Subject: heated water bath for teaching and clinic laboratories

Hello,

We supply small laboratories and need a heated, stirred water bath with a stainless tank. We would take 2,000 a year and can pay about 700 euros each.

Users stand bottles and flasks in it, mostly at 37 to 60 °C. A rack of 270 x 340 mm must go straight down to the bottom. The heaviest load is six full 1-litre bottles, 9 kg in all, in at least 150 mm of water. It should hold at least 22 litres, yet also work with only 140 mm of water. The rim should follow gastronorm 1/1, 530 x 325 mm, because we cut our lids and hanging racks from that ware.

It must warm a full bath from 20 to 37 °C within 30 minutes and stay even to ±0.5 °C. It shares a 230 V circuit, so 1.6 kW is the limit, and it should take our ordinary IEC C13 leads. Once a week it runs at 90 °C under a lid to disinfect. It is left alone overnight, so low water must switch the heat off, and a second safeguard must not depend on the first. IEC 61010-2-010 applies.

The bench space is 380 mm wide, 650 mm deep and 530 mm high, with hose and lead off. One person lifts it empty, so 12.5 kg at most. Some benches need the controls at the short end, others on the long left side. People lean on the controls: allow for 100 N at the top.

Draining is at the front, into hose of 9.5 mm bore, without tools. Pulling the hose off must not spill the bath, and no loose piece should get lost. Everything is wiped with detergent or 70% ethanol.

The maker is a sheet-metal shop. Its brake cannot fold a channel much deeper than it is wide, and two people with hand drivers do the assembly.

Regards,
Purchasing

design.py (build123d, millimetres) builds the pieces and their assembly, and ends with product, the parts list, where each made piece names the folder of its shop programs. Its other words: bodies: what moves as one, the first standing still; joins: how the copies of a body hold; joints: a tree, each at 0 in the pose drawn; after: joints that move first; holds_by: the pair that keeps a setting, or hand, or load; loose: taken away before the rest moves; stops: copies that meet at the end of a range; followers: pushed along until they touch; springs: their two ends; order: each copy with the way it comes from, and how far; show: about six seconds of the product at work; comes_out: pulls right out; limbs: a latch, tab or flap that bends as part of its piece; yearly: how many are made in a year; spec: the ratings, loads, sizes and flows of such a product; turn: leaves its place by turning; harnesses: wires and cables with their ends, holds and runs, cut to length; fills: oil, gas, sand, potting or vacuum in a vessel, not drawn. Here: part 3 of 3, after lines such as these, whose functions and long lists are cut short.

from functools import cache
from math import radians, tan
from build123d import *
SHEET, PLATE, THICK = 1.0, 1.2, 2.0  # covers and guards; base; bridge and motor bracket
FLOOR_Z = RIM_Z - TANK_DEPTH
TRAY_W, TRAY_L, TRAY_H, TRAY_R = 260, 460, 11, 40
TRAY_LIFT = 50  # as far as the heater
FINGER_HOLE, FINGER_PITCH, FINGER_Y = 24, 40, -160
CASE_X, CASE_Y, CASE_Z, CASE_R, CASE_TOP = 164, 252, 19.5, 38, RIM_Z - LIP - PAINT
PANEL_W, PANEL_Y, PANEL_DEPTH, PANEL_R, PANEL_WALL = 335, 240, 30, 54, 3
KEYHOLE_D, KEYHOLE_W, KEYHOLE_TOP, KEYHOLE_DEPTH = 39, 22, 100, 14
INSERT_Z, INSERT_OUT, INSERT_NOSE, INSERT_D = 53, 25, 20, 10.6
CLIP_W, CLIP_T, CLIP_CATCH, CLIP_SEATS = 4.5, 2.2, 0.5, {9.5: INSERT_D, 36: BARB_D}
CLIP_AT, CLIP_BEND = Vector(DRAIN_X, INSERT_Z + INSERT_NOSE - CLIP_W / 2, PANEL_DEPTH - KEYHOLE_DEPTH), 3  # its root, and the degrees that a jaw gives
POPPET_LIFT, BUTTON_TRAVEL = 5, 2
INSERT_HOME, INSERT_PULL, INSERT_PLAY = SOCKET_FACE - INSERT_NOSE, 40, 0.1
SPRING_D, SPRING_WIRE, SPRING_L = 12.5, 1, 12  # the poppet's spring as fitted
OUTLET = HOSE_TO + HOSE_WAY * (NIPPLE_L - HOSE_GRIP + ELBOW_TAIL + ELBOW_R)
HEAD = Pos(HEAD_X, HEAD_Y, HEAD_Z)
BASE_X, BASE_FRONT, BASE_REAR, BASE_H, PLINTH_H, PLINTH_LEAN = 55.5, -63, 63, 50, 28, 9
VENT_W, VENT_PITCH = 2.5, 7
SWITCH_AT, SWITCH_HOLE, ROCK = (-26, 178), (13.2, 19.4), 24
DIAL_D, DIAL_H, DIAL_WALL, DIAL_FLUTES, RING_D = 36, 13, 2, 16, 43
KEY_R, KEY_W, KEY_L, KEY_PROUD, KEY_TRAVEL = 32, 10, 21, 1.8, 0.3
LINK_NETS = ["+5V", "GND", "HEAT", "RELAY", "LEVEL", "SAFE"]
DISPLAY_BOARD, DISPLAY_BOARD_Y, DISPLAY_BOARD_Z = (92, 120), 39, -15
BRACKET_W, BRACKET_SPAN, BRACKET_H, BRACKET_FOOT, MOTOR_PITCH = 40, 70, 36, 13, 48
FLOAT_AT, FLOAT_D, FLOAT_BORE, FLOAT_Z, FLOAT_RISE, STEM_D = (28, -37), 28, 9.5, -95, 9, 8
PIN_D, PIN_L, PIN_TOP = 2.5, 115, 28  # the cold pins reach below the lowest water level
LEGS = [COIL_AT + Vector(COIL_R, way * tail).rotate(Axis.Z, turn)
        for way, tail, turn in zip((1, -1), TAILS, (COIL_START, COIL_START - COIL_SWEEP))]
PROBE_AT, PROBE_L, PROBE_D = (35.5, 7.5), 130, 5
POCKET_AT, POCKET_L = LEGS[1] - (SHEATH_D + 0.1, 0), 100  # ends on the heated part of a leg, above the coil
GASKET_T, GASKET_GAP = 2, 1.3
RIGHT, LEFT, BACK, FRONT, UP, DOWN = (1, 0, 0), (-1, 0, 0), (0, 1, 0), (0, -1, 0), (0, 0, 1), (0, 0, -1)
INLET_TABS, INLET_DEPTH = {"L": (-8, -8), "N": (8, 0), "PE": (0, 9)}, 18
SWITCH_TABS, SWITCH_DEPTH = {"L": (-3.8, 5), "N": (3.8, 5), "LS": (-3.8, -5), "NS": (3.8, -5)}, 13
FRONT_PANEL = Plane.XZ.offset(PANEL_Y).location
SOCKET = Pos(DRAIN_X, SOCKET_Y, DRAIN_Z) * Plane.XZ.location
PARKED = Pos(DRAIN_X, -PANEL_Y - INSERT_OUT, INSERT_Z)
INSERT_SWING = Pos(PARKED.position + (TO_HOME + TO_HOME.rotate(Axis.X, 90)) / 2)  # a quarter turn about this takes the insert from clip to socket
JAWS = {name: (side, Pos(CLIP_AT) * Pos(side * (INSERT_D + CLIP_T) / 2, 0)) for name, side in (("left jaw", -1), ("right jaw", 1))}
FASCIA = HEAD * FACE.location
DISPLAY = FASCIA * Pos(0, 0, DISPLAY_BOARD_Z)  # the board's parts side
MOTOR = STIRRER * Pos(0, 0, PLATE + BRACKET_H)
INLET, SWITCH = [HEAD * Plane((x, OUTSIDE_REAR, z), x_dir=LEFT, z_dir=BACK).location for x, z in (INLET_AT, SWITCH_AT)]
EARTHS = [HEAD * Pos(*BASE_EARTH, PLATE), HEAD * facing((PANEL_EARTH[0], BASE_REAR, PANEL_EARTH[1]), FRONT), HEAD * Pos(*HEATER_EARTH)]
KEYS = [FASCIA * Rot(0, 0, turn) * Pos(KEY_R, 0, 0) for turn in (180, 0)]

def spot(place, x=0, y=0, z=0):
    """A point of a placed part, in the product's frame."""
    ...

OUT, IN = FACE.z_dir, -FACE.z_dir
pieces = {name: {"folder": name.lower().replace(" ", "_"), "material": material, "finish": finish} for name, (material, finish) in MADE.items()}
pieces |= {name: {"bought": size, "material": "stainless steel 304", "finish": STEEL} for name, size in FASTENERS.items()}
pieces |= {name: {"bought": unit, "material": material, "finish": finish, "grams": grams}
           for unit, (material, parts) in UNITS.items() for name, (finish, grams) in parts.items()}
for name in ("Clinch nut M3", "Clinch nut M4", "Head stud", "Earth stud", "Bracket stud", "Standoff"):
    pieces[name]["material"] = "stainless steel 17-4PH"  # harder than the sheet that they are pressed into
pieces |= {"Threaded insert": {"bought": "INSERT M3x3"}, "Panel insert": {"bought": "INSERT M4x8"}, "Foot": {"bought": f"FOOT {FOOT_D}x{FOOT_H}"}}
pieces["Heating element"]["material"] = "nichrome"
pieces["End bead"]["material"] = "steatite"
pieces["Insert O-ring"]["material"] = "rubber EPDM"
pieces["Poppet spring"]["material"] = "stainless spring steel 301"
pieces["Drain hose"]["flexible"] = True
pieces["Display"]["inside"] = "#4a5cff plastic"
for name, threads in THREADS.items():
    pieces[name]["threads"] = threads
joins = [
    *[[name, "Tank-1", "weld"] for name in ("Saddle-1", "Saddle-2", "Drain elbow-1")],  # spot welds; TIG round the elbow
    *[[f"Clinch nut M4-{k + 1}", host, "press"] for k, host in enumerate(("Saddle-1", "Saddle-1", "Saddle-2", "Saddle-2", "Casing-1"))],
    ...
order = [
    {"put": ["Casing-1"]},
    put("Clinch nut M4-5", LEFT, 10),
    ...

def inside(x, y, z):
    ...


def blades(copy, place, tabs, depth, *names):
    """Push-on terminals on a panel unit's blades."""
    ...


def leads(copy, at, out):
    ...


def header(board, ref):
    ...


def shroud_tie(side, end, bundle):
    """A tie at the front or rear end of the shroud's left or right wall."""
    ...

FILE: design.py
def bracket_tie(side, bundle):
    """A tie on the left or right edge of the motor bracket."""
    return {"tie": "Motor bracket-1", "at": spot(MOTOR, side * (BRACKET_W + bundle) / 2, 0, -THICK / 2), "along": (0, side, 0)}


def loom(name, after, start, end, run, wires, **holds):
    """Wires in one sleeve, from one end to another."""
    return {"name": name, "after": after, "ends": {"a": start, "b": end}, "holds": holds,
            "runs": [{"via": ["a", *run, "b"], "dressed": True, "cover": "sleeve"}], "wires": wires}


def pairs(*wires):
    """Pin 1 to pin 1, and so on."""
    return [[net, f"a.{k}", f"b.{k}", *wire] for k, (net, *wire) in enumerate(wires, 1)]


AMPS, PE = 5.8, "1 mm2 silicone green-yellow"
BROWN, BLUE = "0.75 mm2 silicone brown", "0.75 mm2 silicone blue"
harnesses = [  # mains wires are tied behind the fan, 5 V wires under the motor and before the fan
    loom("Supply", "Screw M3-8", blades("Mains inlet-1", INLET, INLET_TABS, INLET_DEPTH, "L", "N"),
         blades("Mains switch-1", SWITCH, SWITCH_TABS, SWITCH_DEPTH, "L", "N"), [96, inside(24, 4, 176), inside(-26, 4, 184)],
         [["L", "a.L", "b.L", BROWN, AMPS], ["N", "a.N", "b.N", BLUE, AMPS]]),
    loom("Switched", "Screw M3-8", blades("Mains switch-1", SWITCH, SWITCH_TABS, SWITCH_DEPTH, "LS", "NS"), header("Power", "J1"),
         [60, inside(-26, 12, 171), inside(-12, 12, 146)], [["LS", "a.LS", "b.1", BROWN, AMPS], ["NS", "a.NS", "b.2", BLUE, AMPS]]),
    {"name": "Heater", "after": "Screw M3-8",
     "ends": {"plug": header("Power", "J2")} | {f"pin{k}": {"on": f"Cold pin-{k}", "by": "spade 4.8", "at": inside(leg.X, leg.Y, PIN_TOP), "out": UP}
                                                for k, leg in enumerate(LEGS, 1)},  # fully insulated receptacles
     "holds": {"fork": shroud_tie(1, 1, 4.6)},
     "runs": [["pin1", 70, "fork"], ["pin2", 60, "fork"], {"via": ["fork", 71, inside(34, 14, 130), inside(10, 12, 132), "plug"], "dressed": True}],
     "wires": [["NS", "pin1.1", "plug.1", BLUE, AMPS], ["LH", "pin2.1", "plug.2", BROWN, AMPS]]},
    loom("Motor", "Screw M3-8", leads("Motor-1", spot(MOTOR, -38, 13, 39), UP), header("Power", "J3"), [25, "tie", 55, inside(-37, 13, 136)],
         pairs(("LF", "AWG22 silicone brown", 0.15), ("NS", "AWG22 silicone blue", 0.15)), tie=shroud_tie(-1, 1, 4)),
    {"name": "Earth", "after": "Mains switch-1",
     "ends": {"inlet": blades("Mains inlet-1", INLET, INLET_TABS, INLET_DEPTH, "PE"),
              "back": {"on": "Earth stud-2", "by": "ring M4", "at": spot(EARTHS[1]), "out": DOWN, "row": FRONT},
              "base": {"on": "Earth stud-1", "by": "ring M4", "at": spot(EARTHS[0]), "out": RIGHT, "row": UP, "after": "Screw M3-8"},
              "heater": {"on": "Heater plate-1", "by": "ring M4", "at": spot(EARTHS[2]), "out": RIGHT, "row": UP, "after": "Screw M3-8"}},
     "holds": {"tie": {"tie": "Back plate-1", "at": inside(-VENT_PITCH / 2, BASE_REAR - 1.3, 78), "along": DOWN}},
     "runs": [["inlet", 85, inside(12, 18, 188), inside(-2, 40, 166), "back"],
              {"via": ["back", 99, "tie"], "dressed": True}, ["tie", 105, inside(12, 56, 36), inside(36, 50, 16), "base"],
              ["base", 85, inside(44, 40, 6), inside(51, 16, 9), "heater"]],
     "wires": [["PE", "inlet.PE", "back.1", PE], ["PE", "back.1", "base.1", PE], ["PE", "base.1", "heater.1", PE]]},
    loom("Float", "Screw M3-8", leads("Float switch-1", inside(*FLOAT_AT, 9), UP), header("Power", "J5") | {"fitted_in_place": True},
         [47, inside(26, -34, 34), "tie", 80, inside(21, 28, 40), inside(18, 30, 66)],
         pairs(("COOL", "AWG26 silicone red", 0.08), ("LEVEL", "AWG26 silicone red", 0.08)), tie=bracket_tie(1, 2.9)),
    loom("Cut-out", "Screw M3-8", leads("Cut-out probe-1", inside(POCKET_AT.X, POCKET_AT.Y, 0.5), UP), header("Power", "J6"),
         [84, inside(29, 21, 11), inside(28, 32, 20), inside(31, 32, 64)], pairs(("+5V", "AWG26 silicone white", 0.08), ("COOL", "AWG26 silicone white", 0.08))),
    loom("Probe", "@hood", leads("Control probe-1", inside(*PROBE_AT, 7 - GASKET_GAP), UP), header("Display", "J2"),
         [120, inside(38, 6, 20), inside(49, -6, 24), inside(48, -32, 36), "tie", 54, inside(38, -22, 128)],
         pairs(("PT", "AWG26 silicone yellow", 0.001), ("GND", "AWG26 silicone black", 0.001)), tie=shroud_tie(1, -1, 2.9)),
    loom("Link", "Set screw-2", header("Power", "J4") | {"after": "Screw M3-8"}, header("Display", "J1"),
         [80, inside(-26, 29, 66), inside(-23, 27, 39), "low", 98, inside(-26, -36, 36), inside(-45, -38, 42), inside(-45, -39, 70), "high", 53, inside(-34, -21, 128)],
         pairs(*[(net, f"AWG26 {colour}", 0.15) for net, colour in zip(LINK_NETS, ("red", "black", "orange", "violet", "grey", "white"))]),
         low=bracket_tie(-1, 3.6), high=shroud_tie(-1, -1, 3.6) | {"after": "@hood"}),
]

product = {
    "name": "Heated circulating water bath, 26 litres",
    "yearly": 2000,
    "pieces": pieces,
    "bodies": {
        "frame": ["Casing-1"],
        "stirrer": ["Motor shaft-1", "Fan wheel-1", "Coupling-1", "Set screw-1", "Set screw-2", "Shaft-1", "Shaft seal-1", "Propeller-1"],
        "float": ["Float-1"], "dial": ["Dial-1", "Knob clip-1", "Encoder shaft-1"], "rocker": ["Rocker-1"],
        "function key": ["Key-1", "Key plunger-1"], "set key": ["Key-2", "Key plunger-2"],
        "poppet": ["Drain poppet-1"], "button": ["Release button-1"], "tray": ["Tray-1"], "insert": ["Drain insert-1", "Insert O-ring-1"],
    },
    "joins": joins,
    "joints": [
        {"name": "stir", "type": "hinge", "on": "frame", "moves": "stirrer", "at": spot(MOTOR, z=22), "axis": DOWN},  # clockwise from above
        {"name": "level", "type": "slide", "on": "frame", "moves": "float", "at": spot(HEAD, *FLOAT_AT, FLOAT_Z + FLOAT_D / 2), "axis": UP,
         "range": [0, FLOAT_RISE], "holds_by": "load"},
        {"name": "dial", "type": "hinge", "on": "frame", "moves": "dial", "at": spot(DISPLAY, z=7), "axis": list(OUT), "holds_by": ["Encoder-1", "Encoder shaft-1"]},
        {"name": "power", "type": "hinge", "on": "frame", "moves": "rocker", "at": spot(SWITCH), "axis": LEFT, "range": [0, ROCK],
         "holds_by": ["Mains switch-1", "Rocker-1"]},  # 0 is off
        *[{"name": name, "type": "slide", "on": "frame", "moves": name, "at": spot(place, z=DISPLAY_BOARD_Z + 2), "axis": list(IN), "range": [0, KEY_TRAVEL]}
          for name, place in zip(("function key", "set key"), KEYS)],
        # the hand pulls the insert out of its clip, turns it nose to the socket and pushes it back: at slide 0 it is parked or, turned, home
        {"name": "insert", "type": "turn-slide", "on": "frame", "moves": "insert", "at": spot(INSERT_SWING), "axis": FRONT, "about": RIGHT,
         "range": {"slide": [0, INSERT_PULL], "turn": [0, 90]}, "after": {"insert.slide": INSERT_PULL, "insert.turn": 90}, "comes_out": True,
         "holds_by": ["Front panel-1", "Drain insert-1"]},
        {"name": "drain", "type": "slide", "on": "frame", "moves": "poppet", "at": spot(SOCKET, z=4), "axis": BACK, "range": [0, POPPET_LIFT]},
        {"name": "release", "type": "slide", "on": "frame", "moves": "button", "at": spot(SOCKET, 0, 9, 21), "axis": DOWN, "range": [0, BUTTON_TRAVEL]},
        # past this lift the tray is tilted and drawn out toward the front
        {"name": "tray", "type": "slide", "on": "frame", "moves": "tray", "at": [0, 0, FLOOR_Z], "axis": UP, "range": [0, TRAY_LIFT], "loose": True},
    ],
    "stops": [{"joint": "level", "at": at, "between": ["Float-1", "Float switch-1"]} for at in (0, FLOAT_RISE)],
    "limbs": [{"name": name, "of": "Front panel-1", "box": [spot(jaw, -CLIP_T, -CLIP_W, 0.1), spot(jaw, CLIP_T, CLIP_W, KEYHOLE_DEPTH)],
               "at": spot(FRONT_PANEL * jaw), "axis": [0, 0, side], "range": [0, CLIP_BEND]} for name, (side, jaw) in JAWS.items()],
    "followers": [{"joint": joint, "between": [copy, "Drain insert-1"], "toward": -1}
                  for joint, copy in (("drain", "Drain poppet-1"), ("release", "Release button-1"), *[(name, "Front panel-1") for name in JAWS])],
    "springs": [{"copy": "Poppet spring-1", "from": ["frame", spot(SOCKET, z=-SPRING_L)], "to": ["poppet", spot(SOCKET)]}],
    "order": order,
    "harnesses": harnesses,
    "fills": [{"in": "Tank-1", "of": "water", "litres": 24}],
    "spec": {
        "size": [PANEL_W, None, 468], "volts": 230, "watts": 1400, "ip": 20, "range_c": [25, 100],
        "hot": {"Heater sheath-1": 110, "Heating element-1": 350},
        "wetted": ["Tank-1", "Tray-1", "Drain elbow-1", "Hose nipple-1", "Drain hose-1", "Drain socket-1", "Heater sheath-1", "Guard-1", "Guard stay-1", "Shaft-1", "Propeller-1",
                   "Float-1", "Float switch-1", "Control probe-1", "Poppet spring-1", "Insert O-ring-1"],
        "meets": ["water", "ethanol"],
        "flows": [{"of": "water", "bar": 0.02, "in": [OUTLET.X, OUTLET.Y, FLOOR_Z - 2], "out": spot(SOCKET, z=25), "bore": 6,
                   "open": {"drain": POPPET_LIFT}, "shut": {"drain": 0}}],
        "acts": [
            {"act": "lift the empty bath", "grip": "Casing-1", "at": [CASE_X, 0, CASE_Z + CASE_R], "hold": "Casing-1",
             "by": ["weight"], "curve": [[0, 108], [100, 108]], "source": "worked"},
            {"act": "lift the tray", "joint": "tray", "from": 0, "to": TRAY_LIFT, "grip": "Tray-1", "at": [0, FINGER_Y, FLOOR_Z + TRAY_H], "hold": "Tank-1",
             "by": ["weight"], "curve": [[0, 8.4], [TRAY_LIFT, 8.4]], "source": "worked"},
            {"act": "switch on", "joint": "power", "from": 0, "to": ROCK, "grip": "Rocker-1", "at": spot(SWITCH, 0, -5.5, 5.4), "hold": "Casing-1",
             "by": ["Mains switch-1"], "curve": [[0, 1], [9, 5], [14, -2], [ROCK, 1]], "source": "usual for a rocker"},
            {"act": "key press", "joint": "set key", "from": 0, "to": KEY_TRAVEL, "grip": "Key-2", "at": spot(KEYS[1], z=KEY_PROUD), "hold": "Casing-1",
             "by": ["Key switch-2"], "curve": [[0, 0], [0.15, 2.6], [0.25, 1.4], [KEY_TRAVEL, 2.6]], "source": "the switch's rating"},
            {"act": "knob detent", "joint": "dial", "from": 0, "to": 15, "grip": "Dial-1", "at": spot(FASCIA, DIAL_D / 2 - 0.7, 0, DIAL_H / 2), "hold": "Casing-1",
             "by": ["Encoder-1"], "curve": [[0, 3], [4, 15], [8, 3], [11, -8], [15, 3]], "source": "the encoder's rating"},
            {"act": "unclip the drain insert", "grip": "Drain insert-1", "at": spot(PARKED, z=32), "hold": "Casing-1",
             "by": [["Front panel-1", "Drain insert-1"]], "curve": [[0, 0], [2, 7], [4, -2], [6, 0], [20, 0]], "source": "worked"},
            {"act": "hose on barb", "mate": "silicone hose 9.5 x 13.5", "grip": "Drain insert-1", "at": spot(PARKED, z=38), "hold": "Drain insert-1",
             "by": ["hose stretch"], "curve": [[0, 0], [5, 18], [18, 40]], "source": "worked"},
            {"act": "push the insert home", "joint": "insert.slide", "from": INSERT_NOSE, "to": 0, "grip": "Drain insert-1", "at": spot(PARKED, z=32), "hold": "Casing-1",
             "by": ["Poppet spring-1", ["Insert O-ring-1", "Drain socket-1"], ["Release button-1", "Drain insert-1"]],
             "curve": [[INSERT_NOSE, 0], [6.3, 0], [6.1, 8], [POPPET_LIFT, 16], [4.8, 26], [4.6, 18], [0.2, 26], [0, 23]], "source": "worked"},
            {"act": "release the insert", "joint": "release", "from": 0, "to": BUTTON_TRAVEL, "grip": "Release button-1", "at": spot(SOCKET, 0, 14.2, 23), "hold": "Casing-1",
             "by": ["Drain socket-1"], "curve": [[0, 5], [BUTTON_TRAVEL, 12]], "source": "usual for a valved coupling"},
        ],
    },
    "show": [
        {"move": {"level": FLOAT_RISE}, "seconds": 0.7}, {"move": {"power": ROCK}, "seconds": 0.2}, {"light": True, "seconds": 0.4},
        {"move": {"set key": KEY_TRAVEL}, "seconds": 0.2}, {"move": {"set key": 0}, "seconds": 0.2},
        {"move": {"dial": -270}, "seconds": 1.3}, {"move": {"stir": 2160}, "seconds": 3, "steady": True},
        {"move": {"power": 0}, "seconds": 0.1}, {"light": False, "seconds": 0.1},
        {"move": {"insert.slide": INSERT_PULL}, "seconds": 0.3}, {"move": {"insert.turn": 90}, "seconds": 0.3},
        {"move": {"insert.slide": 2}, "seconds": 0.4}, {"move": {"insert.slide": 0}, "seconds": 0.2},
    ],
}
